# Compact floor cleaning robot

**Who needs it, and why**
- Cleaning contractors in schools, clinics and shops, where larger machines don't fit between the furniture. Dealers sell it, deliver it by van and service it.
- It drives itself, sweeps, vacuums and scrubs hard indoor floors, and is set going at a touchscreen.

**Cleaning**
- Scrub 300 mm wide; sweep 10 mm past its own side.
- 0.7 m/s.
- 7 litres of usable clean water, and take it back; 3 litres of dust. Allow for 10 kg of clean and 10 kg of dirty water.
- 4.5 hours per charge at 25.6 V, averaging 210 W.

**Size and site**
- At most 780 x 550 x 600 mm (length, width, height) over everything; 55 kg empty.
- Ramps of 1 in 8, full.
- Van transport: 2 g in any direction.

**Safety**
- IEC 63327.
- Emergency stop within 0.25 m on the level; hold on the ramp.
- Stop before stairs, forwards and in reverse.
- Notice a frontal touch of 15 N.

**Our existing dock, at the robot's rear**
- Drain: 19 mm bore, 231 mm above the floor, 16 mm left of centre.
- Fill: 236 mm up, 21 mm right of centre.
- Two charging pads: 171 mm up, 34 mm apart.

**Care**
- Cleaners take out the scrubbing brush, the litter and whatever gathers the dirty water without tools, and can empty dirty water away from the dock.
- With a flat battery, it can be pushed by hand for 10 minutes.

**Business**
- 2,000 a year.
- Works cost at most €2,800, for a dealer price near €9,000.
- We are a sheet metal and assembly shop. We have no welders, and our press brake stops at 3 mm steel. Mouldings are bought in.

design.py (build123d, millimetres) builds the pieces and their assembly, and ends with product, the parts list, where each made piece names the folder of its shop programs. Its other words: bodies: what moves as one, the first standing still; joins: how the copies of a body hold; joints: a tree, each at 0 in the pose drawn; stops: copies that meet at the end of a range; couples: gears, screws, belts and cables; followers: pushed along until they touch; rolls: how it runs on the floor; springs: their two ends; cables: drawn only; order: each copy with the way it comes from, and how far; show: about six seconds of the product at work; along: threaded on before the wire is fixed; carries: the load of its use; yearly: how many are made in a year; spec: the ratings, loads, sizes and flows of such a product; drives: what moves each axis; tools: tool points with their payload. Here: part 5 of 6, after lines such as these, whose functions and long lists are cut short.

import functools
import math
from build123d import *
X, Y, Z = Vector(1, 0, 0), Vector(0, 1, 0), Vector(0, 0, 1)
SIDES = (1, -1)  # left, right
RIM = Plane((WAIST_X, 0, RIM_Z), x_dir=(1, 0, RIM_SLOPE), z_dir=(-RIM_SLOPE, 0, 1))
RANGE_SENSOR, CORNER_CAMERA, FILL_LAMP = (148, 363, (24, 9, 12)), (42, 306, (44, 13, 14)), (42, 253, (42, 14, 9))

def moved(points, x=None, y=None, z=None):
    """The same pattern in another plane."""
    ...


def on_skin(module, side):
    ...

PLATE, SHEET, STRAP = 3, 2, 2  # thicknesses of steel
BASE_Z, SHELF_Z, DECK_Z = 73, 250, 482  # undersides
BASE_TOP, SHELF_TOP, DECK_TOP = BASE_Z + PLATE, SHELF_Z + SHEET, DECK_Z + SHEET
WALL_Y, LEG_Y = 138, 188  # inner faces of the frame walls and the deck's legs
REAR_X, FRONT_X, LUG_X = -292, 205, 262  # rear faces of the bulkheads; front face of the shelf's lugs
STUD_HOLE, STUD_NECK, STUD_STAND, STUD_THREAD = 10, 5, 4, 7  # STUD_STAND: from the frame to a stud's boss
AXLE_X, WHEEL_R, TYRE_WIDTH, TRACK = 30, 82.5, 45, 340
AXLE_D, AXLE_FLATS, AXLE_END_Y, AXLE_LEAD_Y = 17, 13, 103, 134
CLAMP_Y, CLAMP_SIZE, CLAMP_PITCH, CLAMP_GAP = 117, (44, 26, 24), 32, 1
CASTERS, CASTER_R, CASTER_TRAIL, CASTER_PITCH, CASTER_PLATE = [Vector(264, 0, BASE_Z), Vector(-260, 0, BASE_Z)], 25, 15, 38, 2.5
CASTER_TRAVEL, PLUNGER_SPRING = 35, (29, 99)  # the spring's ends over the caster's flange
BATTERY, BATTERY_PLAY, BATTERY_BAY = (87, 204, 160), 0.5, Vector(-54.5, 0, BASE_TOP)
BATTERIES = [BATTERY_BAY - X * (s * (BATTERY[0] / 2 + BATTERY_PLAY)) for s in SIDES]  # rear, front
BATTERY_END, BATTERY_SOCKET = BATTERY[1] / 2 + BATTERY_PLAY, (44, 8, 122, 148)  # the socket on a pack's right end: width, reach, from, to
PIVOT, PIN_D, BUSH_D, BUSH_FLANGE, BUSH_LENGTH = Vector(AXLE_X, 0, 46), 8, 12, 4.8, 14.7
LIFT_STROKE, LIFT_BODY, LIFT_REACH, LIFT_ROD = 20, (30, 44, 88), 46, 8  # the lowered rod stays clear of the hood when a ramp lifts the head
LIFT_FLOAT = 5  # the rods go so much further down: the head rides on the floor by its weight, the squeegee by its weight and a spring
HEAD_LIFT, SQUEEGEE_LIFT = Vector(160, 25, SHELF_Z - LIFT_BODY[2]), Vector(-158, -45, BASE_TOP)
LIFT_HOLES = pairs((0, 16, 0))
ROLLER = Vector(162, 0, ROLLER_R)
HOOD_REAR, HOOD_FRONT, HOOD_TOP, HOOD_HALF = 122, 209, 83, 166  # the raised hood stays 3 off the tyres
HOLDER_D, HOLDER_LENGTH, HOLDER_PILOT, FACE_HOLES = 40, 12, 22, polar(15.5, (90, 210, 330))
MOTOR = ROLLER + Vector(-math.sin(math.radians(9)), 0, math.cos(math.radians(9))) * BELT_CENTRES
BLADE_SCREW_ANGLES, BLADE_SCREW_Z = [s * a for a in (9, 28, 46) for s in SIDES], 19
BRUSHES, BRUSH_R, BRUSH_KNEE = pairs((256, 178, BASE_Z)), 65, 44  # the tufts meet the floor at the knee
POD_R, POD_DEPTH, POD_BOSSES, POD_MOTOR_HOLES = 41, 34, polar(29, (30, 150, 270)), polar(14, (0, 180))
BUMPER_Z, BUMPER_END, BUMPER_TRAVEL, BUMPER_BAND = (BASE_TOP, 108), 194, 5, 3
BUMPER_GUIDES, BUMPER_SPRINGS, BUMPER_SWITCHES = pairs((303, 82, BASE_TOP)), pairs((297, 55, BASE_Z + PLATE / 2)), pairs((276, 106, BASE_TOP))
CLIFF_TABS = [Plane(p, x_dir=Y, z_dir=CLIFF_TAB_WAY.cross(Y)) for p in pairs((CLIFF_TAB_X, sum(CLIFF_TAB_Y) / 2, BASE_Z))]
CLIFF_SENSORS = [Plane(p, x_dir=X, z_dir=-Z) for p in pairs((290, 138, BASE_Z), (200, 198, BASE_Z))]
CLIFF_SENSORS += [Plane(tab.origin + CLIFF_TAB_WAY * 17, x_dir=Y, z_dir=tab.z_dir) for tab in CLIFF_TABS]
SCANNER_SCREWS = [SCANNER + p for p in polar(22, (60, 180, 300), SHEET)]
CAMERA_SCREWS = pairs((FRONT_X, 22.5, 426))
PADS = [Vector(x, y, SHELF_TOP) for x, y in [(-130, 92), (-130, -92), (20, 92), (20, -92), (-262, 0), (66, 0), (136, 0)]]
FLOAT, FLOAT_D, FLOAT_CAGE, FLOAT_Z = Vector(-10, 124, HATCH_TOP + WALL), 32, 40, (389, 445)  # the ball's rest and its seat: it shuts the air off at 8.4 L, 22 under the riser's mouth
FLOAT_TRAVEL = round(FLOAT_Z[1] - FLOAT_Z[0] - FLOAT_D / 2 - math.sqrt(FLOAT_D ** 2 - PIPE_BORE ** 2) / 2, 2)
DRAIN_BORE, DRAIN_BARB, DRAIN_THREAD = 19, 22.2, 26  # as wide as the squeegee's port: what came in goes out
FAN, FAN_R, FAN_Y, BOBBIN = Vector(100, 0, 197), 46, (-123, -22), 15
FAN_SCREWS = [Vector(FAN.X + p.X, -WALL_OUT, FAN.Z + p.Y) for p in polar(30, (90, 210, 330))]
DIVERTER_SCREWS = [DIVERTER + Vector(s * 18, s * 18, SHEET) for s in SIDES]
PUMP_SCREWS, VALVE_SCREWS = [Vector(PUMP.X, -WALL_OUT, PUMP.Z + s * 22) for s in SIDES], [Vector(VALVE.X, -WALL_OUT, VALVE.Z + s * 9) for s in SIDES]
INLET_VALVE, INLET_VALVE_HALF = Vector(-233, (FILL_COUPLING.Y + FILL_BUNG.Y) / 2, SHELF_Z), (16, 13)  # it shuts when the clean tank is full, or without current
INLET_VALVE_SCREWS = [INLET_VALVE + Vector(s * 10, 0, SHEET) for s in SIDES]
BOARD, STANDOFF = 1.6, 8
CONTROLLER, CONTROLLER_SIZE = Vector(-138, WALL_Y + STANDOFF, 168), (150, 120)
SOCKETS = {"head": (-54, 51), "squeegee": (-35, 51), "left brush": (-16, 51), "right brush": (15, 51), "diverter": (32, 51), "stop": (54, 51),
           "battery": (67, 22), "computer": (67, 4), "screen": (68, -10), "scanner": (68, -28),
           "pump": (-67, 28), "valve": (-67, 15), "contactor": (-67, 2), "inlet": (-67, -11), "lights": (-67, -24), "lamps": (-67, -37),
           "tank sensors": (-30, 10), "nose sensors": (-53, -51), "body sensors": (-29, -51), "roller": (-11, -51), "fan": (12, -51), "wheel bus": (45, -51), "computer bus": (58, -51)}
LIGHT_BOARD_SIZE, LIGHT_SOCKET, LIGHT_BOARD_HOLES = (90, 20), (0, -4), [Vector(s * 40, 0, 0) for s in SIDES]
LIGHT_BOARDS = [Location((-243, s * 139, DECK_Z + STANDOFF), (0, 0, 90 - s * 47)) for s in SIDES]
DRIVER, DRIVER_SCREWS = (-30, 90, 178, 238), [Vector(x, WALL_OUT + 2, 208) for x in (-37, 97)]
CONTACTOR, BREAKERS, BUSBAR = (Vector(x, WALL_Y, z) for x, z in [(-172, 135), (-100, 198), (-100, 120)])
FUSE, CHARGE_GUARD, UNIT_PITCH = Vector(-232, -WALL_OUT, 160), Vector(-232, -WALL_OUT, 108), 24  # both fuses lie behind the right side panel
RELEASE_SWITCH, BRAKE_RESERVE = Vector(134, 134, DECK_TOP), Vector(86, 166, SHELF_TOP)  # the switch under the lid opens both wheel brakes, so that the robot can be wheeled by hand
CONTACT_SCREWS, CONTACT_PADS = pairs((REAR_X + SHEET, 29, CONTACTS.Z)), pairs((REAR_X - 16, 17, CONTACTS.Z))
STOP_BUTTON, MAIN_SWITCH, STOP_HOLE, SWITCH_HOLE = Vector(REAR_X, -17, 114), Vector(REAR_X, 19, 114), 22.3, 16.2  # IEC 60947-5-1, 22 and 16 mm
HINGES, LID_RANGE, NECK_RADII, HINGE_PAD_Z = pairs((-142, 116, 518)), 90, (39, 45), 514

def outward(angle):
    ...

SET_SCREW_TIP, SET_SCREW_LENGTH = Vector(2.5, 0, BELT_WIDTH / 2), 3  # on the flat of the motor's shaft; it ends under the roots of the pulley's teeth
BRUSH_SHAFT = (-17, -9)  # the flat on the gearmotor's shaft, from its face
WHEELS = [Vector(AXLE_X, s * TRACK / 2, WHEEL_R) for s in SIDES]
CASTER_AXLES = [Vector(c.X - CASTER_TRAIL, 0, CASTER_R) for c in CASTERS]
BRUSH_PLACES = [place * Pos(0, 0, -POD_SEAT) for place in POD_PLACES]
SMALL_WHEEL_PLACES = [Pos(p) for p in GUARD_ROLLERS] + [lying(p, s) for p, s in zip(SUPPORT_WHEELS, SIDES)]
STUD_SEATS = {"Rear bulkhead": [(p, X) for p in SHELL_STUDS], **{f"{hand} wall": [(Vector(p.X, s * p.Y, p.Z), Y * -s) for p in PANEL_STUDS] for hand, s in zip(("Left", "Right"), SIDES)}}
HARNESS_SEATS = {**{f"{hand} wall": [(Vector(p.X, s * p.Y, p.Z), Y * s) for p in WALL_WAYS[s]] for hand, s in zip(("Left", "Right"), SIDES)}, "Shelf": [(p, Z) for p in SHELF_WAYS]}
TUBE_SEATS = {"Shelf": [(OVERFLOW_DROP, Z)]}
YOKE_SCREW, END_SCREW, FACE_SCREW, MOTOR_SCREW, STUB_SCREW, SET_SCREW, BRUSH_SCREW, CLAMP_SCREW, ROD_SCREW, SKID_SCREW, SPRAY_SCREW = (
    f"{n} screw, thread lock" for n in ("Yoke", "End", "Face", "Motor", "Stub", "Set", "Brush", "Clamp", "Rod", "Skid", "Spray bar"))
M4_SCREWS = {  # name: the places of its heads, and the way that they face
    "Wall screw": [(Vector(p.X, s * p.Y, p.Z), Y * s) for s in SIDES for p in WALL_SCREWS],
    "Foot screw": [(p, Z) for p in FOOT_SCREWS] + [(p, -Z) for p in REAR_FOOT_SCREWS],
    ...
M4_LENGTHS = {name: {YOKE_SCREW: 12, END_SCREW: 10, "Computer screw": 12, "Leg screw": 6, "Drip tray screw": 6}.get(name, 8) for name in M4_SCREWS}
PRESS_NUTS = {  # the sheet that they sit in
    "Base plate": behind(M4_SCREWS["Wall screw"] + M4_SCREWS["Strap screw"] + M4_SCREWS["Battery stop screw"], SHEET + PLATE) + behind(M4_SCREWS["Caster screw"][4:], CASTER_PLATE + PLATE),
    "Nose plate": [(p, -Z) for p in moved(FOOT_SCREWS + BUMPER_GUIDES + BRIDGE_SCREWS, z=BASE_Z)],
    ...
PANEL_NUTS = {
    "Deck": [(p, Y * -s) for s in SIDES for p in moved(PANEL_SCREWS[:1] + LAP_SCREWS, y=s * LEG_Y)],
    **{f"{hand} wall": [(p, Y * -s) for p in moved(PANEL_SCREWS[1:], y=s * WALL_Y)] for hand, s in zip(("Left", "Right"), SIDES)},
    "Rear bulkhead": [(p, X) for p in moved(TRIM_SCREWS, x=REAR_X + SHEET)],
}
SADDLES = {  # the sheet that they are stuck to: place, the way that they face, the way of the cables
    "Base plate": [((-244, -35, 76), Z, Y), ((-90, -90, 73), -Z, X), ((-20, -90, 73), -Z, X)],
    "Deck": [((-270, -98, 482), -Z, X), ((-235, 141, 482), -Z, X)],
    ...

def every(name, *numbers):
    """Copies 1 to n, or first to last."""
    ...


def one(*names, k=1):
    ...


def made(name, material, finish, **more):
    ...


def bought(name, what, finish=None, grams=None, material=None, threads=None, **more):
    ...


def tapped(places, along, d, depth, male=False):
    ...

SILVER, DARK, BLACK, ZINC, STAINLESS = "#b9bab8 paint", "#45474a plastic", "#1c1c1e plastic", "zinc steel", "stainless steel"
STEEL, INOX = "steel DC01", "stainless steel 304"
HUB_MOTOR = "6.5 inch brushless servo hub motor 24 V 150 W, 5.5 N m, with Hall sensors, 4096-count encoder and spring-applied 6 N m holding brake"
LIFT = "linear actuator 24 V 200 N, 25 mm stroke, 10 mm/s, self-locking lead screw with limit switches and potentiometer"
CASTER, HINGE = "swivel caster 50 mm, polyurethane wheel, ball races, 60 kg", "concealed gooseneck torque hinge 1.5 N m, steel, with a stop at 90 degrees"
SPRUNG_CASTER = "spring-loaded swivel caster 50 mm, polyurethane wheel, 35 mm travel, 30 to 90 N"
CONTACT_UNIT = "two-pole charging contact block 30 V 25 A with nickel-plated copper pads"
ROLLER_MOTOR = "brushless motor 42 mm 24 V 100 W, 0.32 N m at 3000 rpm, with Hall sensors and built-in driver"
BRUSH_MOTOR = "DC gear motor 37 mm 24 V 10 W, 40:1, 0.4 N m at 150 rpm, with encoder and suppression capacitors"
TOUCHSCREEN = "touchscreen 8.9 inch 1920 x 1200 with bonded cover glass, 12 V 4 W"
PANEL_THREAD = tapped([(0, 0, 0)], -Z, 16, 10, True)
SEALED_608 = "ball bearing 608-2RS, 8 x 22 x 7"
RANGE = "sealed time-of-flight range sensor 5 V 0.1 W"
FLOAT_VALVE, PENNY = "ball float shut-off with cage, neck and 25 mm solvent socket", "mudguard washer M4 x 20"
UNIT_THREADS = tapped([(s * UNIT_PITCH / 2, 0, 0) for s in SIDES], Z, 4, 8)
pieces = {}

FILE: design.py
for entry in [
    *(made(n, STEEL, ZINC) for n in ("Base plate", "Nose plate", "Left wall", "Right wall", "Battery door", "Shelf", "Front bulkhead", "Battery stop", "Caster bridge", "Pivot bracket")),
    *(made(n, "mild steel S235", ZINC) for n in ("Axle beam", "Handle beam", "Battery strap")),
    *(made(n, STEEL, "black paint") for n in ("Rear bulkhead", "Deck", "Head yoke")),
    *(made(n, "aluminium 5052-H32", "black paint") for n in ("Drive plate", "Idler plate")),
    *(made(n, INOX, STAINLESS) for n in ("Squeegee arm", "Squeegee carrier", "Front strip", "Rear strip", "Spray bar")),
    *(made(n, "stainless steel 303", STAINLESS) for n in ("Pivot pin", "Roller stub", "Wheel spacer", "Guide spacer")),
    *(made(n, "aluminium 6061-T6", "aluminium") for n in ("Bearing holder", "Idler cap", "Hose stub")),
    *(made(n, "ABS", DARK) for n in ("Rear shell", "Front shell", "Left front rail", "Right front rail", "Left rear rail", "Right rear rail", "Brush pod")),
    *(made(n, "ABS", SILVER) for n in ("Left side panel", "Right side panel", "Nose cover", "Rear trim")),
    *(made(n, "PC-ABS", SILVER) for n in ("Top panel", "Lid")),
    *(made(n, "PC", "#fbfbf4 plastic") for n in ("Left light strip", "Right light strip")),
    *(made(n, "PC", "#121214 plastic") for n in ("Scanner window", "Camera window")),
    *(made(n, "ABS", BLACK) for n in ("Bumper", "Litter tray", "Belt cover", "Squeegee holder", "Controller cover")),
    *(made(n, "ABS", "grey plastic") for n in ("Dust box", "Dust lid", "Hatch lid", "Drip tray")),
    *(made(n, "rubber NR", "#a9a49a rubber") for n in ("Front blade", "Rear blade", "End seal")), made("Tray lip", "rubber NR", "black rubber"),
    *(made(n, "foam", "black rubber") for n in ("Dust gasket", "Hatch gasket", "Tank block", "Battery pad", "Bumper pad")),
    made("Clean tank", "HDPE", "#9cc3e6 plastic"), made("Waste tank", "HDPE", "#8c8f93 plastic"), made("Tank cap", "rubber EPDM", "#2a62b8 rubber"),
    made("Pad", "rubber EPDM", "black rubber"), made("Riser", "PVC", "grey plastic"), *(made(n, "aluminium 6063-T6", "aluminium") for n in ("Handle", "Axle clamp", "Tray rail")),
    made("Roller hood", "aluminium 6063-T6", "black paint"), *(made(n, "acetal (POM)", "white plastic") for n in ("Pivot bush", "Small wheel")), made("Head skid", "acetal (POM)", BLACK),
    *(made(n, INOX, STAINLESS) for n in ("Bumper spring", "Squeegee spring")), made("Controller board", "FR4", "green plastic"), made("Light board", "FR4", "white plastic"),
    bought("Hub axle", HUB_MOTOR, "steel", 130), bought("Hub stator", HUB_MOTOR, "steel", 640), bought("Hub winding", HUB_MOTOR, "copper", 380), bought("Hub encoder", HUB_MOTOR, "green plastic", 10),
    bought("Hub magnets", HUB_MOTOR, "nickel", 200), bought("Hub drum", HUB_MOTOR, "aluminium", 720), bought("Hub cover", HUB_MOTOR, "aluminium", 150), bought("Hub seal", HUB_MOTOR, "black rubber", 2),
    bought("Tyre", HUB_MOTOR, "#6d6f72 rubber", 390, "rubber NR"), bought("Hub bearing inner ring", HUB_MOTOR, "steel", 12), bought("Hub bearing outer ring", HUB_MOTOR, "steel", 27),
    bought("Hub brake", HUB_MOTOR, "steel", 220), bought("Hub brake disc", HUB_MOTOR, "blackened steel", 30),
    bought("Rear caster plate", CASTER, ZINC, 85), bought("Rear caster fork", CASTER, ZINC, 50), bought("Rear caster wheel", CASTER, "grey plastic", 40),
    bought("Front caster case", SPRUNG_CASTER, ZINC, 210), bought("Front caster plunger", SPRUNG_CASTER, ZINC, 64), bought("Front caster spring", SPRUNG_CASTER, "steel", 10),
    bought("Front caster fork", SPRUNG_CASTER, ZINC, 50), bought("Front caster wheel", SPRUNG_CASTER, "grey plastic", 40),
    bought("Lift actuator", LIFT, BLACK, 240, threads=tapped(LIFT_HOLES, Z, 4, 9) + tapped(moved(LIFT_HOLES, z=LIFT_BODY[2]), -Z, 4, 9)),
    bought("Lift rod", LIFT, STAINLESS, 35, threads=tapped([(0, 0, -LIFT_REACH)], Z, 4, 10)),
    bought("Roller motor", ROLLER_MOTOR, "blackened steel", 700, threads=tapped(FACE_HOLES, -Z, 3, 7)), bought("Roller motor shaft", ROLLER_MOTOR, "steel", 8),
    bought("Roller brush", "roller brush 76 x 330, nylon bristles on a PP core", "#3b3f48 plastic", 480),
    bought("Roller bearing inner ring", SEALED_608, "steel", 4), bought("Roller bearing outer ring", SEALED_608, "steel", 8),
    bought("Roller pulley", "timing pulley HTD 3M, 32 teeth, 8 mm D-bore", "aluminium", 18), bought("Motor pulley", "timing pulley HTD 3M, 16 teeth, 6 mm D-bore", "aluminium", 4, threads=tapped([SET_SCREW_TIP], X, 3, 4.7)),
    bought(SET_SCREW, f"ISO4026 M3x{SET_SCREW_LENGTH}"), bought("Dowel", "ISO2338 4x12"), bought("Press nut", "CLINCH M4"), bought("Panel press nut", "CLINCH M3"), bought("Spigot O-ring", "ORING 24x2"),
    bought("Belt", "toothed belt HTD 225-3M, 3 mm pitch, 9 wide", "black rubber", 4, "rubber CR"),
    bought("Spray elbow", "push-fit reducing elbow 8 to 6 mm with collets", "white plastic", 5, "acetal (POM)"), bought("Spray plug", "push-in plug for a 6 mm bore", "black rubber", 0.4, "rubber EPDM"),
    bought("Spray clip", "rubber-lined P-clip 8 mm, DIN 3016", STAINLESS, 3),
    bought("Thumb screw", "thumb screw M4 x 12 with plastic knob", "white plastic", 3, threads=tapped([(0, 0, 0)], -Z, 4, 12, True)),
    bought("Brush motor", BRUSH_MOTOR, "steel", 190, threads=tapped(POD_MOTOR_HOLES, Z, 3, 7)), bought("Brush motor shaft", BRUSH_MOTOR, "steel", 8, threads=tapped([(0, 0, BRUSH_SHAFT[0])], Z, 3, 8)),
    bought("Side brush", "side brush 130 mm, six nylon tufts, 6 mm D-bore", "#c9c7c2 plastic", 10, "PA6"),
    bought("Hinge foot", HINGE, "blackened steel", 75), bought("Hinge arm", HINGE, "blackened steel", 100),
    bought("Touchscreen", TOUCHSCREEN, "#17131a plastic", 300), bought("Display", TOUCHSCREEN, "#b9a0d6 plastic", 20),
    bought("Laser scanner", "360 degree laser scanner, 25 m, 5 V 2 W", BLACK, 170, threads=tapped(moved(SCANNER_SCREWS, z=SHELF_Z), -Z, 4, 9)),
    bought("Depth camera", "RGB-D camera, USB 3, 5 V 2 W", "aluminium", 75, threads=tapped(moved(CAMERA_SCREWS, x=FRONT_X + SHEET), X, 3, 6)),
    *(bought(n, RANGE, "#101012 plastic", 4) for n in ("Cliff sensor", "Rear sensor", "Wall sensor")),
    bought("Corner camera", "sealed depth camera module, USB, 5 V 1 W", "#101012 plastic", 14), bought("Colour camera", "sealed colour camera 12 mm, USB, 5 V 0.7 W", "#101012 plastic", 6), bought("Fill lamp", "sealed LED lamp 12 V 1 W", "white plastic", 7),
    bought("Level sensor", "push-in capacitive level sensor 5 V in a rubber body, 14 mm hole", "black rubber", 6, "rubber EPDM"), bought("Bumper switch", "slotted light barrier 5 V, 11 mm gap", BLACK, 2),
    bought("Battery", "LiFePO4 battery pack 25.6 V 20 Ah, 30 A, for parallel use, with BMS protection and thermistor", "#2b4f8f plastic", 4750),
    bought("Wheel driver", "dual servo driver 24 V, 2 x 15 A, 30 A peak, CAN, with two brake outputs", "black paint", 330), bought("Computer", "fanless navigation computer 12 V 15 W with IMU, Wi-Fi and 4G", "aluminium", 720),
    bought("Loudspeaker", "boxed loudspeaker 4 ohm 5 W", BLACK, 70),
    bought("Contactor", "DC contactor 24 V coil 2 W, 50 A", BLACK, 110, threads=UNIT_THREADS),
    bought("Main fuse", "MIDI fuse 40 A 32 V in holder", BLACK, 40, threads=UNIT_THREADS),
    bought("Charge guard", "ideal-diode module 30 V with a 25 A fuse", BLACK, 45, threads=UNIT_THREADS),
    bought("Branch breakers", "block of three self-resetting thermal breakers 32 V, 15 A, 7.5 A and 7.5 A", BLACK, 60, threads=UNIT_THREADS),
    bought("Return busbar", "covered six-way busbar 60 A on an insulating base", BLACK, 35, threads=UNIT_THREADS),
    bought("Brake reserve", "DC buffer module 24 V 1 A with a 5 Wh NiMH pack, charger, fuse and two diode outputs", BLACK, 120, threads=UNIT_THREADS),
    bought("Brake release switch", "rotary switch 16 mm, latching, one NO and one NC contact 24 V 3 A", BLACK, 16, threads=PANEL_THREAD),
    bought("Contact block", CONTACT_UNIT, BLACK, 45, threads=tapped(moved(CONTACT_SCREWS, x=REAR_X), -X, 4, 9)),
    bought("Charging contact", CONTACT_UNIT, "nickel", 8),
    bought("Stop button", "emergency stop button 22 mm, latching, turn to release, two NC contacts 24 V 5 A", "#c8352c plastic", 40, threads=tapped([(0, 0, 0)], -Z, 22, 10, True)),
    bought("Stop button nut", "panel nut M22 x 1", "nickel", 6, threads=tapped([(0, 0, 0)], Z, 22, 4)), bought("Main switch", "main switch 16 mm, latching, 24 V 10 A", BLACK, 16, threads=PANEL_THREAD),
    bought("Fill coupling", "self-sealing panel water coupling 16 mm, with a push-fit collet for 8 mm tube", "#2a2a2c plastic", 16, threads=PANEL_THREAD),
    bought("Drain coupling", "self-sealing panel drain coupling 26 mm, 19 mm clear bore", "#2a2a2c plastic", 22, threads=tapped([(0, 0, 0)], -Z, DRAIN_THREAD, 10, True)),
    bought("Drain nut", "panel nut M26 x 1", "nickel", 8, threads=tapped([(0, 0, 0)], Z, DRAIN_THREAD, 4)),
    bought("Drain elbow", "push-in tank drain elbow with rubber seal, 32 mm hole, 19 mm bore", "black rubber", 16, "rubber EPDM"), bought("Drain hose", "preformed elbow hose 21 x 25", "#55585c rubber", 16, "rubber EPDM"),
    bought("Hose clamp", "stepless ear clamp 25.6, 7 wide", STAINLESS, 4), bought("Riser socket", "PVC solvent socket 25 mm with collar and hose tail", "grey plastic", 18, "PVC"),
    bought("Hand drain hose", "stretch drain hose 25 mm, 0.24 to 0.9 m, with a spigot for the drain coupling", "#55585c rubber", 55, "TPE"), bought("Hose clip", "spring clip for a 25 mm hose", BLACK, 4, "PA6"),
    bought("Air elbow", "PVC bend 21 x 25, 90 degrees, with one long leg", "grey plastic", 22, "PVC"), bought("Air socket", "push-fit rubber socket 25 mm for a 29 mm panel hole", "black rubber", 12, "rubber EPDM"),
    bought("Float valve", FLOAT_VALVE, "grey plastic", 52, "PVC"), bought("Float ball", FLOAT_VALVE, "white plastic", 6, "PP"),
    bought("Ball stud", "ball stud 6.5 mm with a 4.2 mm tapping thread", ZINC, 3, threads=[{**tapped([(0, 0, 0)], -Z, 4.2, STUD_THREAD, True)[0], "pitch": -1.4}]),
    bought("Stud grommet", "ball stud grommet for a 10 mm hole", "black rubber", 1, "rubber EPDM"),
    bought("Panel nut", "panel nut M16 x 1", "nickel", 3, threads=tapped([(0, 0, 0)], Z, 16, 4)),
    bought("Pump", "diaphragm pump 24 V 6 W, 250 mL/min, with inlet strainer", BLACK, 170, threads=tapped(moved(PUMP_SCREWS, y=-WALL_Y), Y, 4, 8)),
    bought("Water valve", "solenoid valve 24 V 3 W, normally closed", "white plastic", 60, threads=tapped(moved(VALVE_SCREWS, y=-WALL_Y), Y, 4, 8)),
    bought("Inlet valve", "solenoid inlet valve 24 V 3 W, sealed coil, normally closed, with a 1.5 L/min flow regulator and push-fit collets", "white plastic", 65, threads=tapped(moved(INLET_VALVE_SCREWS, z=SHELF_Z), -Z, 4, 8)),
    bought("Suction fan", "brushless bypass vacuum motor 24 V 200 W, 15 kPa, with built-in driver", "steel", 850, threads=tapped(moved(FAN_SCREWS, y=FAN_Y[0]), Y, 4, 10)),
    bought("Fan mount", "rubber bobbin 15 x 15, M4 male and female", "black rubber", 7, threads=tapped([(0, 0, 0)], Z, 4, 8) + tapped([(0, 0, BOBBIN)], Z, 4, 8, True)),
    bought("Muffler", "exhaust silencer 30 mm, a closed rubber duct with foam lining and filter", "#3a3a3a rubber", 40, "rubber EPDM"), bought("Fan sleeve", "rubber hose sleeve 30 x 26", "black rubber", 10, "rubber EPDM"),
    bought("Air diverter", "motorised three-way air valve 24 V 2 W, 21 mm bore", "grey plastic", 170, threads=tapped(moved(DIVERTER_SCREWS, z=SHELF_Z), -Z, 4, 9)),
    bought("Air hose", "suction hose 21 x 25", "#55585c rubber", 55, "rubber EPDM"),
    bought("Tank elbow", "push-in tank elbow with rubber seal, 14 mm hole, with a push-fit collet for 8 mm tube", "black rubber", 6, "rubber EPDM"),
    bought("Overflow barb", "push-in tank barb with rubber seal, 8 mm hole, 6 mm bore", "black rubber", 1, "rubber EPDM"),
    bought("Tank grommet", "pipe grommet 25 mm for a 32 mm hole", "black rubber", 4, "rubber EPDM"), bought("Harness grommet", "cable grommet for a 26 mm hole", "black rubber", 2, "rubber EPDM"),
    bought("Tube grommet", "grommet for an 8 mm tube in a 14 mm hole", "black rubber", 1, "rubber EPDM"), bought("Wire saddle", "self-adhesive wire saddle, 12 mm", "white plastic", 1, "PA6"),
    bought("Dust bag", "fleece dust bag with self-closing collar", "#eeeae0 plastic", 40, "felt"), bought("Motor filter", "foam motor filter 60 x 22", "#3a3a3a rubber", 5, "foam"),
    bought("Tray magnet", "MAGNET 12x3"), bought("Circlip", "DIN6799 6"), bought("Stud", "STUD M5x12"), bought("Thumb nut", "DIN466 M5"), bought("Standoff", "STANDOFF M3x8"),
    bought("Blade nut", "ISO10511 M4"), bought("Wheel nut", "ISO10511 M4"), bought("Blade screw", "ISO7380 M4x40"), bought(CLAMP_SCREW, "ISO4762 M6x25"),
    *(bought(n, "ISO10642 M3x8") for n in (FACE_SCREW, "Axle beam screw")),
    bought("Wheel washer", "ISO7089 M4"), *(bought(n, PENNY, STAINLESS, 3) for n in ("Guide washer", "Lift washer")), bought("Stub washer", "large washer ISO 7093 M3", STAINLESS, 0.4),
    bought("Wheel screw", "ISO7380 M4x20"), bought("Guide screw", "ISO7380 M4x10"), bought("Handle screw", "ISO7380 M5x16"), bought("Lid screw", "TAPPING 4.2x16"), bought("Cover screw", "ISO7380 M3x5"),
    *(bought(n, "ISO7380 M3x8") for n in (STUB_SCREW, MOTOR_SCREW, "Brush motor screw", BRUSH_SCREW, SKID_SCREW)),
    *(bought(n, "ISO7380 M3x6") for n in ("Switch screw", "Camera screw", "Board screw", "Panel screw", "Rail screw", "Trim screw", "Bracket screw")),
    *(bought(n, "TAPPING 4.2x13") for n in ("Carrier screw", "Pod screw", "Front shell screw", "Nose screw", "Top screw")),
    *(bought(n, f"ISO7380 M4x{length}") for n, length in M4_LENGTHS.items()),
]:
    pieces.update(entry)

HANDS, ENDS = ("left", "right"), ("front", "rear")
SMALL_WHEELS = [f"{hand} {kind}" for kind in ("guard roller", "support wheel") for hand in HANDS]


def hub_fixed(k):
    return one("Hub axle", "Hub stator", "Hub winding", "Hub encoder", "Hub brake", k=k) + every("Hub bearing inner ring", 2 * k - 1, 2 * k)


def hub_turning(k):
    return one("Hub drum", "Hub magnets", "Hub cover", "Hub seal", "Hub brake disc", "Tyre", k=k) + every("Hub bearing outer ring", 2 * k - 1, 2 * k)


bodies = {
    "frame": ["Base plate-1"],
    **{f"{hand} wheel": hub_turning(k) for k, hand in enumerate(HANDS, 1)},
    "caster plunger": ["Front caster plunger-1"],
    **{f"{end} caster": [f"{end.title()} caster fork-1"] for end in ENDS},
    **{f"{end} caster wheel": [f"{end.title()} caster wheel-1"] for end in ENDS},
    **{f"{hand} side brush": one("Side brush", "Brush motor shaft", BRUSH_SCREW, k=k) for k, hand in enumerate(HANDS, 1)},
    "head rod": one("Lift rod", "Lift washer", ROD_SCREW),
    "squeegee rod": one("Lift rod", "Lift washer", ROD_SCREW, k=2) + one("Squeegee spring"),  # the rod guides the spring
    "head": one("Roller hood", "Head yoke", "Drive plate", "Idler plate", "Belt cover", "Litter tray", "Tray lip", "Tray rail", "Roller motor", "Belt", "Thumb screw", "Hose stub", "Spray bar", "Spray elbow", "Spray plug")
    + [c for n in ("Tray magnet", "Bearing holder", "Roller bearing outer ring", "Cover screw", "Pivot bush", "Dowel", "Head skid", "Spray clip", SPRAY_SCREW) for c in every(n, 2)]
    + every(FACE_SCREW, 6) + every(MOTOR_SCREW, 3) + every(YOKE_SCREW, 4) + every(END_SCREW, 3) + every(SKID_SCREW, 4),
    "roller": one("Roller brush", "Roller pulley", "Idler cap") + [c for n in ("Roller stub", "Roller bearing inner ring", "Stub washer", STUB_SCREW) for c in every(n, 2)],
    "roller motor": one("Roller motor shaft", "Motor pulley", SET_SCREW),
    "squeegee": one("Squeegee arm", "Squeegee carrier", "Squeegee holder", "Front blade", "Rear blade", "Front strip", "Rear strip") + every("Pivot bush", 3, 4) + every("Blade screw", 6) + every("Blade nut", 6)
    + every("Stud", 2) + every("Thumb nut", 2) + every("End seal", 2) + [c for n in ("Carrier screw", "Wheel spacer", "Wheel washer", "Wheel screw", "Wheel nut") for c in every(n, 4)],
    **{name: [f"Small wheel-{k}"] for k, name in enumerate(SMALL_WHEELS, 1)},
    "bumper": one("Bumper", "Bumper pad"),
    "float": ["Float ball-1"],
    "lid": ["Lid-1"] + every("Hinge arm", 2) + every("Lid screw", 4),
}


def joint(name, kind, on, at, axis, moves=None, **more):
    return {"name": name, "type": kind, "on": on, "moves": moves or name, "at": list(at), "axis": list(axis), **more}


joints = [
    *(joint(f"{hand} wheel", "hinge", "frame", at, Y) for hand, at in zip(HANDS, WHEELS)),
    joint("caster plunger", "slide", "frame", CASTERS[0], Z, range=[0, CASTER_TRAVEL]),
    *(joint(f"{end} caster", "hinge", on, at, Z) for end, on, at in zip(ENDS, ("caster plunger", "frame"), CASTERS)),
    *(joint(f"{end} caster wheel", "hinge", f"{end} caster", at, Y) for end, at in zip(ENDS, CASTER_AXLES)),
    *(joint(f"{hand} side brush", "hinge", "frame", at.position, Z * -s) for hand, at, s in zip(HANDS, BRUSH_PLACES, SIDES)),
    joint("head lift", "slide", "frame", HEAD_LIFT, Z, "head rod", range=[-LIFT_FLOAT, LIFT_STROKE]),
    joint("squeegee lift", "slide", "frame", SQUEEGEE_LIFT, Z, "squeegee rod", range=[-LIFT_FLOAT, LIFT_STROKE]),
    joint("head", "hinge", "frame", PIVOT + Y * CLAMP_Y, -Y, range=[-2.5, 10]),
    joint("squeegee", "hinge", "frame", PIVOT + Y * CLAMP_Y, Y, range=[-2, 7]),
    joint("roller", "hinge", "head", ROLLER, Y),
    joint("roller motor", "hinge", "head", MOTOR + Y * HOOD_HALF, Y),
    *(joint(name, "hinge", "squeegee", place.position, place.z_axis.direction) for name, place in zip(SMALL_WHEELS, SMALL_WHEEL_PLACES)),
    joint("bumper", "slide", "frame", BUMPER_GUIDES[0], -X, range=[0, BUMPER_TRAVEL]),
    joint("float", "slide", "frame", (FLOAT.X, FLOAT.Y, FLOAT_Z[0] + FLOAT_D / 2), Z, range=[0, FLOAT_TRAVEL], holds_by="load"),
    joint("lid", "hinge", "frame", HINGES[0], -Y, range=[0, LID_RANGE], holds_by=["Hinge foot-1", "Hinge arm-1"]),
]


def listed(table, name, sheet):
    """The copies that a table lists for one sheet, each with its place and way."""
    first = sum(len(places) for places in list(table.values())[:list(table).index(sheet)])
    return [(f"{name}-{first + k}", *entry) for k, entry in enumerate(table[sheet], 1)]


# what a sheet carries: its table, its name, its join, and whether it comes from the side that it faces
FITTINGS = [(PRESS_NUTS, "Press nut", "press", 1), (PANEL_NUTS, "Panel press nut", "press", 1), (SADDLES, "Wire saddle", "glue", 1),
            (HARNESS_SEATS, "Harness grommet", "snap", -1), (TUBE_SEATS, "Tube grommet", "snap", -1), (STUD_SEATS, "Stud grommet", "snap", -1)]
joins = [
    *([c, f"{sheet}-1", how] for table, name, how, _ in FITTINGS for sheet in table for c, *_ in listed(table, name, sheet)),
    *([f"Ball stud-{k}", f"Stud grommet-{k}", "snap"] for k in range(1, 9)),
    *([c, "Rear shell-1", "glue"] for c in one("Left light strip", "Right light strip", "Rear trim", "Left rear rail", "Right rear rail") + every("Rear sensor", 2)),
    *([c, "Front shell-1", "glue"] for c in one("Scanner window", "Camera window", "Colour camera", "Left front rail", "Right front rail") + every("Corner camera", 2) + every("Fill lamp", 2)),
    ["Wall sensor-1", "Left side panel-1", "glue"], ["Wall sensor-2", "Right side panel-1", "glue"], ["Touchscreen-1", "Top panel-1", "glue"],
    *([c, "Nose plate-1", "glue"] for c in every("Cliff sensor", 4)), *([c, "Base plate-1", "glue"] for c in every("Cliff sensor", 5, 6)),
    *([c, "Shelf-1", "glue"] for c in every("Pad", len(PADS))), ["Battery pad-1", "Battery strap-1", "glue"], ["Bumper pad-1", "Bumper-1", "glue"],
    *([c, "Left wall-1", "press"] for c in every("Standoff", 6)), *([c, "Deck-1", "press"] for c in every("Standoff", 7, 10)),
    *([c, "Head yoke-1", "press"] for c in every("Pivot bush", 2)), *([c, "Squeegee arm-1", "press"] for c in every("Pivot bush", 3, 4)),
    *([c, "Squeegee carrier-1", "press"] for c in every("Stud", 2)),
    *([f"{a}-{k}", f"{b}-{k}", how] for a, b, how in (("Roller bearing outer ring", "Bearing holder", "press"), ("Roller bearing inner ring", "Roller stub", "press"), ("Circlip", "Pivot pin", "snap")) for k in (1, 2)),
    *([f"Hub bearing inner ring-{k}", f"Hub axle-{(k + 1) // 2}", "press"] for k in range(1, 5)),
    *([f"Hub bearing outer ring-{k}", f"{'Hub cover' if k % 2 else 'Hub drum'}-{(k + 1) // 2}", "press"] for k in range(1, 5)),
    ["Hose stub-1", "Roller hood-1", "glue"],  # with retaining compound
    *([c, "Roller hood-1", "press"] for c in every("Dowel", 2)), *([c, "Squeegee holder-1", "glue"] for c in every("End seal", 2)),
    *([c, "Litter tray-1", "glue"] for c in one("Tray magnet", "Tray lip")), ["Tray magnet-2", "Drive plate-1", "glue"], [*every("Tray magnet", 2), "magnet"],
    *([c, "Hatch lid-1", "glue"] for c in one("Hatch gasket", "Float valve")), ["Air elbow-1", "Float valve-1", "glue"], ["Riser-2", "Dust box-1", "glue"], ["Riser socket-1", "Riser-1", "glue"],
    ["Spray elbow-1", "Spray bar-1", "press"],  # pushed on by hand: its collet and O-ring grip the tube
    *([c, "Spray bar-1", "clamp"] for c in every("Spray clip", 2)), *([c, "Drain hose-1", "clamp"] for c in every("Hose clamp", 2)),
    ["Air socket-1", "Deck-1", "snap"], *(["Hand drain hose-1", c, "snap"] for c in every("Hose clip", 2)),
    ["Muffler-1", "Suction fan-1", "press"], ["Fan sleeve-1", "Suction fan-1", "press"], ["Fan sleeve-1", "Air diverter-1", "press"],
    ["Air hose-1", "Air diverter-1", "press"], *([c, "Air socket-1", "press"] for c in one("Air hose", "Air elbow")), ["Spray plug-1", "Spray bar-1", "press"],
    ["Riser-1", "Tank grommet-1", "press"], *(["Drain hose-1", c, "press"] for c in one("Drain elbow", "Drain coupling")),
    *([c, "Waste tank-1", "press"] for c in one("Tank grommet", "Drain elbow", "Hatch gasket", "Level sensor")), *([c, "Clean tank-1", "press"] for c in every("Tank elbow", 2) + one("Tank cap", "Overflow barb") + every("Level sensor", 2, 3)),
    *([c, "Deck-1", "glue"] for c in every("Tank block", 4)),
    ["Dust gasket-1", "Dust lid-1", "glue"], ["Dust gasket-1", "Dust box-1", "press"], ["Dust bag-1", "Riser-2", "press"], ["Motor filter-1", "Dust box-1", "press"],
    *([c, "Dust box-1", "rests"] for c in every("Pad", 6, 7)),
]


def put(copies, way=None, travel=40, **more):
    copies = [copies] if isinstance(copies, str) else copies
    return {"put": copies, **({"from": list(way), "travel": travel} if way is not None else {}), **more}


def screws(name, *numbers):
    """One step for each way that these screws go in."""
    steps, copies = {}, every(name, *(numbers or [len(M4_SCREWS[name])]))
    for copy in copies:
        steps.setdefault(tuple(M4_SCREWS[name][int(copy.rpartition("-")[2]) - 1][1]), []).append(copy)
    return [put(group, way, 12) for way, group in steps.items()]


def fittings(sheet):
    """The press nuts, wire saddles and grommets of a sheet, one step for each way that they go on."""
    steps = {}
    for table, name, _, side in FITTINGS:
        for copy, _, way, *_ in listed(table, name, sheet) if sheet in table else []:
            steps.setdefault((name, tuple(way * side)), []).append(copy)
    return [put(copies, way, 8) for (_, way), copies in steps.items()]


def ball_studs(sheet):
    """They are screwed into the cover that snaps onto that sheet."""
    studs = listed(STUD_SEATS, "Ball stud", sheet)
    return put([copy for copy, *_ in studs], studs[0][2], 10)


def group(name, *steps):
    return {"group": name, "steps": list(steps)}


def end_group(k, plate):
    """An end plate with its bearing, stub and skid."""
    out = Y * SIDES[k - 1]
    return [put(f"Bearing holder-{k}"), put(one("Roller bearing inner ring", "Roller bearing outer ring", k=k), -out, 10), put(f"Roller stub-{k}", -out, 30), put(plate, out, 20), put(every(FACE_SCREW, 3 * k - 2, 3 * k), out, 12),
            put(f"Head skid-{k}", out, 10), put(every(SKID_SCREW, 2 * k - 1, 2 * k), out, 12)]


order = [
    put("Base plate-1"), *fittings("Base plate"), put(every("Cliff sensor", 5, 6), -CLIFF_TABS[0].z_dir, 15), put(every("Battery stop", 2), Z), *screws("Battery stop screw"),
    group("axle beam", put("Axle beam-1"), put(every("Pivot bracket", 2), -Z), put(every("Bracket screw", 4), -Z, 40)), put("@axle beam", -Z), put(every("Axle beam screw", 2), Z, 12),
    put(every("Axle clamp", 2), Z, 20), put(every(CLAMP_SCREW, 4), -Z, 30),  # run in loosely, and tightened when the axles are in
    group("left wall", put("Left wall-1"), *fittings("Left wall"), put(every("Standoff", 6), -Y, 12), put(one("Contactor", "Branch breakers", "Return busbar"), -Y), *screws("Unit screw", 8, 13)),
    group("fan", put("Suction fan-1"), put(every("Fan mount", 3), -Y, 12), put("Fan sleeve-1", Y, 15)),
    group("right wall", put("Right wall-1"), *fittings("Right wall"), put(one("Main fuse", "Charge guard"), -Y), *screws("Fuse screw"), put(one("Pump", "Water valve"), Y), put("@fan", Y), *screws("Unit screw", 7)),
    put("@left wall", Y, 120), put("@right wall", -Y, 160), *screws("Wall screw"), put("Muffler-1", -Z, 100),
    group("bridge", put("Caster bridge-1"), *fittings("Caster bridge")),
    group("bumper", put("Bumper-1"), put("Bumper pad-1", X, 60)),
    group("nose", put("Nose plate-1"), *fittings("Nose plate"), put(every("Cliff sensor", 4), Z, 15), put(every("Bumper switch", 2), Z, 15), put(every("Switch screw", 2), Z, 12), put("@bumper", Z),
          put(every("Bumper spring", 2), in_place="threaded"),  # squeezed and pushed over their tongues
          put(every("Guide spacer", 2), Z, 10), put(every("Guide washer", 2), Z, 10), put(every("Guide screw", 2), Z, 12), put("@bridge", Z), *screws("Bridge screw")),
    put("@nose", path=[[0, 0, -5], [120, 0, 0]]), *screws("Foot screw", 6),
    *(step for k in (1, 2) for step in (
        group(f"pod {k}", put(f"Brush pod-{k}"), put(one("Brush motor", "Brush motor shaft", k=k), Z, 60), put(every("Brush motor screw", 2 * k - 1, 2 * k), -Z, 24), put(f"Side brush-{k}", -Z, 15), put(f"{BRUSH_SCREW}-{k}", -Z, 12)),
        put(f"@pod {k}", -Z, 45))),
    put(every("Pod screw", 6), Z, 16),
    *(put(hub_fixed(k) + hub_turning(k), Y * s, 60) for k, s in enumerate(SIDES, 1)),
    put(one("Lift actuator", "Lift rod", k=2), Z, 200), *screws("Lift screw", 2), put("Squeegee spring-1", -Z, 50),
    group("carrier", put("Squeegee carrier-1"), put(every("Stud", 2), -Z, 15)),
    group("squeegee arm", put("Squeegee arm-1"), put("Pivot bush-3", Y, 12), put("Pivot bush-4", -Y, 12)),
    group("squeegee", put("Squeegee holder-1"), put("Front blade-1", X), put("Front strip-1", X), put("Rear blade-1", -X), put("Rear strip-1", -X), put(every("End seal", 2), -Z, 30),
          *(put(f"Blade screw-{k}", outward(a), 45) for k, a in enumerate(BLADE_SCREW_ANGLES, 1)), *(put(f"Blade nut-{k}", -outward(a), 10) for k, a in enumerate(BLADE_SCREW_ANGLES, 1)),
          put("@carrier", Z), put(every("Carrier screw", 4), Z, 16),
          *(put(f"{n}-{k}", place.z_axis.direction * way, travel) for k, place in enumerate(SMALL_WHEEL_PLACES, 1)
            for n, way, travel in (("Wheel spacer", 1, 12), ("Small wheel", 1, 12), ("Wheel washer", 1, 5), ("Wheel screw", 1, 22), ("Wheel nut", -1, 10)))),
    put("@squeegee arm", -Z, 70), put("Lift washer-2", -Z, 10), *screws(ROD_SCREW, 2, 2),
    group("drive end", *end_group(1, "Drive plate-1"), put("Tray magnet-2", Y, 8), put(one("Roller motor", "Roller motor shaft"), -Y, 20), put(every(MOTOR_SCREW, 3), Y, 12), put(one("Roller pulley", "Motor pulley"), Y, 20),
          put(one(SET_SCREW), X, 10), put("Stub washer-1", Y, 5), put(one(STUB_SCREW), Y, 12), put("Belt-1", in_place="wound")),  # the belt goes on with the small pulley, and the motor is slid to tension it
    group("idler end", *end_group(2, "Idler plate-1"), put("Idler cap-1", -Y, 20), put("Stub washer-2", -Y, 5), put(one(STUB_SCREW, k=2), -Y, 12)),
    group("yoke", put("Head yoke-1"), put("Pivot bush-1", -Y, 12), put("Pivot bush-2", Y, 12)),
    group("spray bar", put("Spray bar-1"), put(every("Spray clip", 2), Y, 280), put("Spray plug-1", Y, 12), put("Spray elbow-1", -Y, 15)),
    group("head", put("Roller hood-1"), put("Hose stub-1", Z, 10), put("@spray bar", Z, 20), *screws(SPRAY_SCREW), put(every("Dowel", 2), -Y, 12), put("Tray rail-1", -X, 20),
          put("@yoke", -X, 80), *screws(YOKE_SCREW), put("@drive end", Y, 110), *screws(END_SCREW), put("Belt cover-1", Y, 20), put(every("Cover screw", 2), Y, 10)),
    put("@head", -Z, 160), put("Pivot pin-1", -Y, 42), put("Pivot pin-2", Y, 42), put(every("Circlip", 2), -Z, 15), put("@squeegee", -Z, 60), put(every("Thumb nut", 2), Z, 10),
    put(one(*(f"Rear caster {n}" for n in ("plate", "fork", "wheel"))), -Z, 30), *screws("Caster screw", 5, 8),
    group("strap", put("Battery strap-1"), put("Battery pad-1", -Z, 10)), put("@strap", Z, 200), *screws("Strap screw"),
    group("rear bulkhead", put("Rear bulkhead-1"), *fittings("Rear bulkhead"), put(["Contact block-1", *every("Charging contact", 2)], -X), *screws("Contact screw"),
          put(one("Stop button", "Main switch", "Fill coupling", "Drain coupling"), -X), put([*one("Drain nut", "Stop button nut"), *every("Panel nut", 2)], X)),
    group("diverter", put("Air diverter-1"), put("Spigot O-ring-1", in_place="opened")),  # the ring is squeezed into its groove
    group("shelf", put("Shelf-1"), *fittings("Shelf"), put("Inlet valve-1", -Z), *screws("Inlet valve screw"), put("Drip tray-1", -Z, 60), *screws("Drip tray screw"), put("Brake reserve-1", Z), *screws("Reserve screw")),
    put("@diverter", Y, 14), put("@shelf", Z, 260), *screws("Shelf screw", 6), *screws("Diverter screw"), put("@rear bulkhead", -X, 60), *screws("Foot screw", 7, 8), *screws("Shelf screw", 7, 8),
    group("head lift", put(one("Lift actuator", "Lift rod")), put("Lift washer-1", -Z, 10), *screws(ROD_SCREW, 1)),
    put("@head lift", X, 150), *screws("Lift screw", 3, 4), put("Laser scanner-1", X, 80), *screws("Scanner screw"),
    put(one(*(f"Front caster {n}" for n in ("case", "plunger", "spring", "fork", "wheel"))), -Z, 130), *screws("Caster screw", 4),
    group("front bulkhead", put("Front bulkhead-1"), *fittings("Front bulkhead"), put("Depth camera-1", X), put(every("Camera screw", 2), -X, 10)), put("@front bulkhead", Z), *screws("Bulkhead screw"),
    put(one("Controller board", "Wheel driver"), Y), put(every("Board screw", 6), Y, 10), put("Loudspeaker-1", -Y), *screws("Case screw"),
    put("Controller cover-1", Y), *screws("Controller cover screw"), put("Nose cover-1", Z, 60), put(every("Nose screw", 2), -Z, 16),
    group("front shell", put("Front shell-1"), put("Left front rail-1", -Y, 20), put("Right front rail-1", Y, 20), put(one("Scanner window", "Camera window", "Colour camera"), X, 160),
          *(put(f"{n}-{k}", on_skin(module, s).z_dir, 18) for n, module in (("Corner camera", CORNER_CAMERA), ("Fill lamp", FILL_LAMP)) for k, s in enumerate(SIDES, 1))),
    put("@front shell", X, 400), put(every("Front shell screw", 4), -X, 16),
    put(every("Pad", len(PADS)), Z, 20),
    group("hatch", put("Hatch lid-1"), put("Hatch gasket-1", -Z, 15), put(one("Float valve", "Float ball"), Z, 120), put("Air elbow-1", X, 20)),
    group("waste tank", put("Waste tank-1"), put(one("Tank grommet", "Drain elbow"), -Z, 12), put("Riser-1", -Z, 210), put("Riser socket-1", -Z, 30), put("Level sensor-1", X, 25)),
    group("clean tank", put("Clean tank-1"), put(every("Tank elbow", 2), -Z, 12), put([*every("Level sensor", 2, 3), "Overflow barb-1"], X, 25), put("Tank cap-1", Z, 20)),
    put("@waste tank", Z, 300), put("@clean tank", Z, 300), put("Drain hose-1", in_place="threaded"),  # bent, and pushed on at both ends through the open rear
    put(every("Hose clamp", 2), in_place="threaded"),  # they go in on the hose, and are pinched in place
    group("lid", put("Lid-1"), *(put(one("Hinge arm", "Hinge foot", k=k), -Z) for k in (1, 2)), put(every("Lid screw", 4), -Z, 20)),
    group("top panel", put("Top panel-1"), put(one("Touchscreen", "Display"), Z, 15)),
    group("dust lid", put("Dust lid-1"), put("Dust gasket-1", -Z, 15)),
    group("dust box", put("Dust box-1"), put("Riser-2", Z, 260), put("Motor filter-1", Z, 240), put("Dust bag-1", Z, 220), put("@dust lid", Z, 15)), put("@dust box", Z, 300),
    group("top", put("Deck-1"), *fittings("Deck"), put(every("Standoff", 7, 10), -Z, 12), put(every("Light board", 2), Z, 10),
          put(every("Board screw", 7, 10), Z, 10), put("Handle beam-1", -Z), *screws("Beam screw"), put("Handle-1", Z), put(every("Handle screw", 2), -Z, 20),
          put("Brake release switch-1", Z), put("Panel nut-3", -Z), put(every("Hose clip", 2), Z), *screws("Hose clip screw"), put("Hand drain hose-1", Z), put("Air socket-1", Z), put("@hatch", Z, 120),
          put("@lid", Z, 60), *screws("Hinge screw"), put("@top panel", Z, 60), put(every("Top screw", 4), -Z, 16), put(every("Tank block", 4), -Z)),
    put("@top", Z, 280), *screws("Leg screw"), put(every("Rail screw", 2), Y, 25), put(every("Rail screw", 3, 4), -Y, 25),
    put("Air hose-1", in_place="threaded"),  # fed up through the shelf, and pushed on at both ends
    group("rear shell", put("Rear shell-1"), put("Left rear rail-1", -Y, 20), put("Right rear rail-1", Y, 20), put(one("Left light strip", "Right light strip"), Z, 25), put("Rear trim-1", -X, 20), ball_studs("Rear bulkhead"),
          *(put(f"Rear sensor-{k}", on_skin(RANGE_SENSOR, s).z_dir, 16) for k, s in enumerate(SIDES, 1))),
    put("@rear shell", -RIM.x_dir, 240), put(every("Trim screw", 4), -X, 16),
    put("Battery-2", path=[list(BATTERIES[0] - BATTERIES[1]), [0, -330, 0]]), put("Battery-1", -Y, 330),
    group("door", put("Battery door-1"), *fittings("Battery door"), put("Computer-1", -Y), *screws("Computer screw", 3, 4)), put("@door", -Y, 100), *screws("Door screw"), *screws("Computer screw", 2),
    *(step for k, (hand, s) in enumerate(zip(("Left", "Right"), SIDES), 1) for step in (
        group(f"panel {k}", put(f"{hand} side panel-1"), put(f"Wall sensor-{k}", Y * s, 20), ball_studs(f"{hand} wall")), put(f"@panel {k}", Y * s, 230), put(every("Panel screw", 2 * k - 1, 2 * k), Y * s, 45))),
    put("Roller brush-1", -Y, 390), put("@idler end", -Y, 90), put("Thumb screw-1", -Y, 15),
    group("tray", put("Litter tray-1"), put("Tray magnet-1", Y, 8), put("Tray lip-1", X, 25)), put("@tray", -Y, 390),
]


def rounded_way(corners, radius):
    """Points and directions along a path whose corners are bent to that radius."""
    corners = [Vector(c) for c in corners]
    ways = [(b - a).normalized() for a, b in zip(corners, corners[1:])]
    marks = [(corners[0], ways[0])]
    room = [(b - a).length / (1 if k in (0, len(ways) - 1) else 2) for k, (a, b) in enumerate(zip(corners, corners[1:]))]
    for k, (corner, before, after) in enumerate(zip(corners[1:], ways, ways[1:])):
        reach = min(radius * math.tan(math.radians(before.get_angle(after)) / 2), *room[k:k + 2])
        marks += [(corner - before * reach, before), (corner + after * reach, after)]
    marks.append((corners[-1], ways[-1]))
    return [marks[0]] + [b for a, b in zip(marks, marks[1:]) if (b[0] - a[0]).length > 0.5]


def cable(d, finish, *corners, radius=None, ends=None):
    """ends: the moving body that carries its last points, and their number."""
    marks, (body, count) = rounded_way(corners, radius or 3 * math.ceil(d + 0.1)), ends or ("frame", 0)
    return {"d": d, "finish": finish, "through": [[body if k >= len(marks) - count else "frame", [round(v, 2) for v in at], [round(v, 3) for v in way]] for k, (at, way) in enumerate(marks)]}


def s_bend(top, foot):
    """The corners of a hose that hangs in two arcs between two upright spigots."""
    reach = (top - foot).length ** 2 / (4 * (top.Z - foot.Z))
    return top, top - Z * reach, foot + Z * reach, foot

def way_in(socket, x, y, z, pin=0):
    """From a socket of the controller up to the level y, and over the board's parts to a place in a grommet."""
    plug = Vector(CONTROLLER.X + SOCKETS[socket][0], CONTROLLER.Y + BOARD + 6, CONTROLLER.Z - SOCKETS[socket][1] + pin)
    return plug, Vector(plug.X, y, plug.Z), Vector(x, y, z)


def tail(module, side, along=0):
    """Where a lead leaves the top of a module in the skin."""
    return on_skin(module, side).from_local_coords((along, 0, 1.5 - module[2][2])) + Z * module[2][1] / 2


def light_plug(k, along=0):
    return (LIGHT_BOARDS[k] * Pos(*LIGHT_SOCKET, BOARD + 6) * Pos(along, 0)).position


def cliff_tail(k, along):
    return CLIFF_SENSORS[k].from_local_coords((along, 0, -RANGE_SENSOR[2][2]))


def pack_pin(k, x, z):
    """A contact in a battery pack's socket."""
    return Vector(BATTERIES[k].X + x, -BATTERY[1] / 2 - BATTERY_SOCKET[1], BASE_TOP + z)


def pack_link(d, finish, z):
    ends = pack_pin(0, 14.5, z), pack_pin(1, -13.5, z)
    return cable(d, finish, ends[0], *moved(ends, y=-126), ends[1])


RED, LEAD, SIGNAL, TUBE, HOSE = "#b3261e rubber", "black rubber", "#77797c rubber", "#d5dde2 rubber", "#55585c rubber"
# Supply rails:
#   battery 25.6 V, 40 Ah in two packs in parallel, 40 A main fuse; every return goes to the busbar
#   charging 20 A: from the dock's pads through the charge guard (25 A fuse and ideal diode) to the fused side; the pads are dead off the dock
#   motor rail 25.6 V, behind the contactor: wheel driver (2 x 7 A, 30 A peak; brakes 2 x 0.4 A); through the breakers the fan (8 A, 15 A breaker) and the roller motor (4 A, 7.5 A breaker)
#   controller 25.6 V, behind the third breaker (7.5 A), the main switch and its own 5 A fuse: its converters, and through the stop button its bridges, pump, valves and the contactor's coil
#   brake reserve 24 V, 1 A, kept charged from the third breaker; it holds both brakes open for 15 minutes with the packs flat or out
#   12 V, 3 A: computer, screen, light strips, lamps.  5 V, 3 A: scanner and sensors.  3.3 V: controller, potentiometers, encoders
# The stop button's first contact lies in the contactor's coil lead and drops the motor rail; its second cuts the controller's own drives.
# The release switch feeds both brake coils from the reserve, through its diodes; its NC contact lies in the contactor's coil lead, so the robot can't drive while they are released.
# The wheel driver takes phases, Hall sensors, encoder and brake of each hub motor in one lead, and its orders by CAN. Fan and roller motor have drivers
# of their own (PWM and tacho). Lifts, side brushes and diverter hang on the controller's bridges, pump, both valves and lights on its switches.
# Cameras, scanner, screen, loudspeaker and the battery's data go to the computer. Range, level and bumper sensors lie on three looms (nose, body, tanks).
# Each has a core and a pulled-up input of its own, and pulls it low while all is well: an edge, a dead sensor and a broken lead all stop the robot.
# It reverses at 0.3 m/s at most, and then stops within the 72 that the rear cliff sensors see behind the caster.
# The waste level sensor stops the scrubbing, and the float shuts the air off if it fails. The clean tank's full sensor shuts the inlet valve, and the overflow passes its flow if that fails.
# The wet and the dry suction hose are PU stretch hose on a wire helix, with cuffs: they shorten as the tools rise, and lengthen as they float down
cables = [
    pack_link(4.5, RED, 143),  # front pack's plus to the rear pack
    pack_link(4.5, LEAD, 134),  # front pack's minus to the rear pack
    pack_link(2.8, SIGNAL, 126),  # front pack's data to the rear pack
    cable(5.5, RED, pack_pin(0, -15.5, 128), (-114, -129, 204), (-165, -129, 204), (-200, -97, 204), (-237, -97, 204), (-237, -153, 204), FUSE + Vector(-5, -13, 24)),  # battery plus to fuse
    cable(5.5, RED, FUSE + Vector(4, -13, 24), (-228, -153, 204), (-228, -96, 204), (-228, -96, 144), (-228, 114, 144), CONTACTOR + Vector(-22, -24, 9)),  # fuse to contactor
    cable(5.5, LEAD, pack_pin(0, -3.5, 128), (-102, -129, 204), (-102, -129, 162), (-180, -129, 162), (-180, -129, 120), (-180, -18, 120), (-156, 6, 120), (-156, 93, 120), (-146, 103, 120), (-146, 129, 120), BUSBAR + Vector(-24, -9, 0)),  # battery minus to busbar
    cable(5.5, RED, (-150, 114, 135), (24, 114, 135), (24, 114, 189), (124, 114, 189), (124, 159, 189), (DRIVER[1], 159, 189)),  # contactor to wheel driver
    cable(5.5, LEAD, (-76, 123, 120), (-6, 123, 120), (-6, 123, 183), (118, 123, 183), (118, 159, 183), (DRIVER[1], 159, 183)),  # busbar to wheel driver
    cable(4.5, RED, (-150, 126, 147), (-114, 126, 147), (-114, 126, 186)),  # contactor to breakers
    cable(3.5, RED, (-162, 111, 153), (-162, 111, 168), (-138, 120, 168), (-138, 120, 198), (-124, 120, 198)),  # contactor's inlet to the third breaker
    cable(3.8, RED, CONTACT_PADS[0] + X * 24, (-261, 17, 171), (-261, 17, 147), (-285, 17, 147), (-285, -99, 147), (-285, -99, 99), (-285, -123, 99), (-258, -123, 99), (-258, -150, 99), CHARGE_GUARD + Vector(-12, -10, -9)),  # charge plus to the guard
    cable(3.8, RED, CHARGE_GUARD + Vector(7, -22, 14), CHARGE_GUARD + Vector(7, -34, 14), FUSE + Vector(7, -34, -12), FUSE + Vector(7, -22, -12)),  # guard to the fuse's load side
    cable(3.8, LEAD, CONTACT_PADS[1] + X * 24, (-243, -17, 171), (-243, -17, 87), (-243, 129, 87), (-114, 129, 87), (-114, 129, 113)),  # charge minus to busbar
    cable(5.5, LEAD, (AXLE_X, AXLE_LEAD_Y, WHEEL_R + 6), (AXLE_X, AXLE_LEAD_Y, 108), (AXLE_X, 117, 132), (30, 117, 177), (126, 117, 177), (126, 117, 216), (126, 159, 216), (DRIVER[1], 159, 216)),  # left hub motor and brake
    cable(5.5, LEAD, (AXLE_X, -AXLE_LEAD_Y, WHEEL_R + 6), (AXLE_X, -AXLE_LEAD_Y, 108), (AXLE_X, -117, 132), (30, -117, 243), (69, -117, 243), (69, 108, 243), (69, 108, 186), (126, 108, 186), (126, 108, 222), (126, 159, 222), (DRIVER[1], 159, 222)),  # right hub motor and brake
    cable(2.8, RED, (-76, 129, 192), (63, 129, 192), (63, 129, 132), (63, 66, 132), (63, 66, 114), (144, 66, 114), (144, 76, 114), ends=("head", 3)),  # breaker to roller motor
    cable(2.8, LEAD, (-84, 129, 127), (-84, 129, 138), (51, 129, 138), (51, 96, 138), (69, 96, 138), (69, 66, 138), (69, 66, 120), (150, 66, 120), (150, 76, 120), ends=("head", 3)),  # busbar to roller motor
    cable(3.5, RED, (-76, 123, 204), (-63, 123, 204), (-63, 123, 240), (54, 123, 240), (54, -102, 240), (54, -102, 147), (102, -102, 147), (102, -102, 159)),  # breaker to fan
    cable(3.5, LEAD, (-90, 129, 113), (-90, 129, 99), (-66, 129, 99), (-66, 129, 132), (102, 129, 132), (102, 108, 132), (102, 96, 144), (102, -111, 144), (102, -111, 159)),  # busbar to fan
    cable(3.5, RED, (-114, 126, 210), (-114, 126, 222), (-201, 126, 222), (-201, 126, 162), (-201, 96, 162), (-201, 96, 117), (-216, 75, 117), (-216, 21, 117), MAIN_SWITCH + Vector(34, 2, 3)),  # third breaker to main switch
    cable(3.5, RED, *way_in("battery", -225, 166.5, 165, -2), (-225, 123, 165), (-201, 123, 165), (-201, 123, 111), (-201, 96, 111), (-216, 75, 111), (-216, 18, 111), MAIN_SWITCH + Vector(34, -1, -3)),  # controller to main switch
    cable(2.8, LEAD, *way_in("battery", -228, 170, 177, 2), (-228, 114, 177), (-246, 114, 177), (-246, 132, 177), (-102, 132, 177), (-102, 132, 127)),  # controller to busbar
    cable(2.8, LEAD, *way_in("contactor", -228, 170, 162), (-228, 126, 162), (-246, 126, 162), (-246, 126, 84), (-246, -12, 84), (-246, -12, 114), STOP_BUTTON + Vector(34, 5, 0)),  # contactor output to stop button
    cable(2.8, LEAD, STOP_BUTTON + Vector(34, -1, -3), (-249, -18, 111), (-249, -18, 87), (-249, 120, 87), (-249, 120, 126), (-194, 120, 126)),  # stop button to contactor coil
    cable(3.5, LEAD, *way_in("stop", -231, 170, 141), (-231, 117, 141), (-279, 117, 141), (-279, 6, 141), (-279, 6, 117), (-246, 6, 117), (-246, -18, 117), STOP_BUTTON + Vector(34, -1, 3)),  # stop button's second contact
    cable(2.8, RED, BREAKERS + Vector(-2, -18, 12), (-102, 120, 222), (78, 120, 222), (78, 120, 240), (78, 102, 240), (135, 102, 240), (135, 123, 240), (135, 123, 264), (135, 162, 264), BRAKE_RESERVE + Vector(32, -4, 12)),  # third breaker to brake reserve
    cable(2.8, LEAD, BUSBAR + Vector(7, -15, 7), (-93, 123, 141), (-93, 105, 141), (-75, 105, 141), (-75, 126, 141), (-75, 126, 165), (144, 126, 165), (144, 126, 273), (144, 162, 273), BRAKE_RESERVE + Vector(32, -4, 21)),  # busbar to brake reserve
    cable(2.8, LEAD, BRAKE_RESERVE + Vector(25, -4, 44), (111, 162, 441), (111, 138, 441), (135, 138, 441), RELEASE_SWITCH + Vector(1, 4, -34)),  # reserve to release switch, two cores
    cable(3.5, LEAD, BRAKE_RESERVE + Vector(32, 2, 33), (141, 168, 285), (141, 117, 285), (141, 117, 220), (137, 129, 220), (137, 165, 220), (137, 165, 237), (102, 165, 237), (102, 165, 204), (DRIVER[1], 165, 204)),  # reserve to the wheel driver's brake terminals, four cores
    cable(2.8, LEAD, RELEASE_SWITCH + Vector(1, -2, -34), (135, 132, 270), (135, 114, 270), (135, 114, 243), (117, 114, 243), (117, 132, 243), (117, 132, 210), (-81, 132, 210), (-81, 132, 228), (-183, 132, 228), (-183, 132, 183), (-183, 102, 183), (-183, 102, 165), (-183, 120, 165), CONTACTOR + Vector(-11, -18, 18)),  # release switch's NC contact, in the contactor's coil lead, two cores
    cable(3.5, LEAD, *way_in("head", -231, 170, 129), (-231, 99, 129), (-231, 99, 180), (-231, 132, 180), (111, 132, 180), (111, 132, 204), (159, 132, 204), (159, 132, 231), HEAD_LIFT + Vector(-1, 22, LIFT_BODY[2] - 19)),  # head lift
    cable(3.5, LEAD, *way_in("squeegee", -225, 166.5, 129), (-225, -45, 129), (-225, -45, 189), (-159, -45, 189), SQUEEGEE_LIFT + Vector(-1, 0, LIFT_BODY[2])),  # squeegee lift
    cable(3.5, LEAD, *way_in("left brush", -228, 170, 138), (-228, 108, 138), (-198, 108, 138), (-198, 108, 162), (-102, 108, 162), (-102, 132, 162), (210, 132, 162), (210, 132, 102), (210, 177, 102), BRUSHES[0] + Vector(-16.5, -1, 29)),  # left side brush
    cable(3.5, LEAD, *way_in("right brush", -234, 166.5, 135), (-234, 129, 135), (-234, 129, 159), (57, 129, 159), (57, -96, 159), (81, -96, 159), (81, -126, 159), (213, -126, 159), (213, -126, 102), (213, -177, 102), BRUSHES[1] + Vector(-16.5, 1, 29)),  # right side brush
    cable(2.8, LEAD, *way_in("diverter", -225, 166.5, 141), (-225, 126, 141), (-198, 126, 141), (-198, 126, 108), (99, 126, 108), (99, 39, 108), (99, 39, 173)),  # air diverter
    cable(2.8, LEAD, *way_in("pump", -222, 163, 135), (-222, 126, 135), (-222, 126, 84), (-240, 126, 84), (-240, -117, 84), (-216, -117, 84), (-216, -117, 114)),  # pump
    cable(2.8, LEAD, *way_in("valve", -222, 163, 171), (-222, -72, 171), (-165, -72, 171), (-165, -72, 126), (-165, -110, 126)),  # water valve
    cable(2.8, LEAD, *way_in("inlet", -237, 163, 138), (-237, 132, 138), (-237, 132, 165), (-279, 132, 165), (-279, -105, 165), (-279, -105, 228), (-240, -105, 228), INLET_VALVE + Vector(-7, -INLET_VALVE_HALF[1], -22)),  # inlet valve
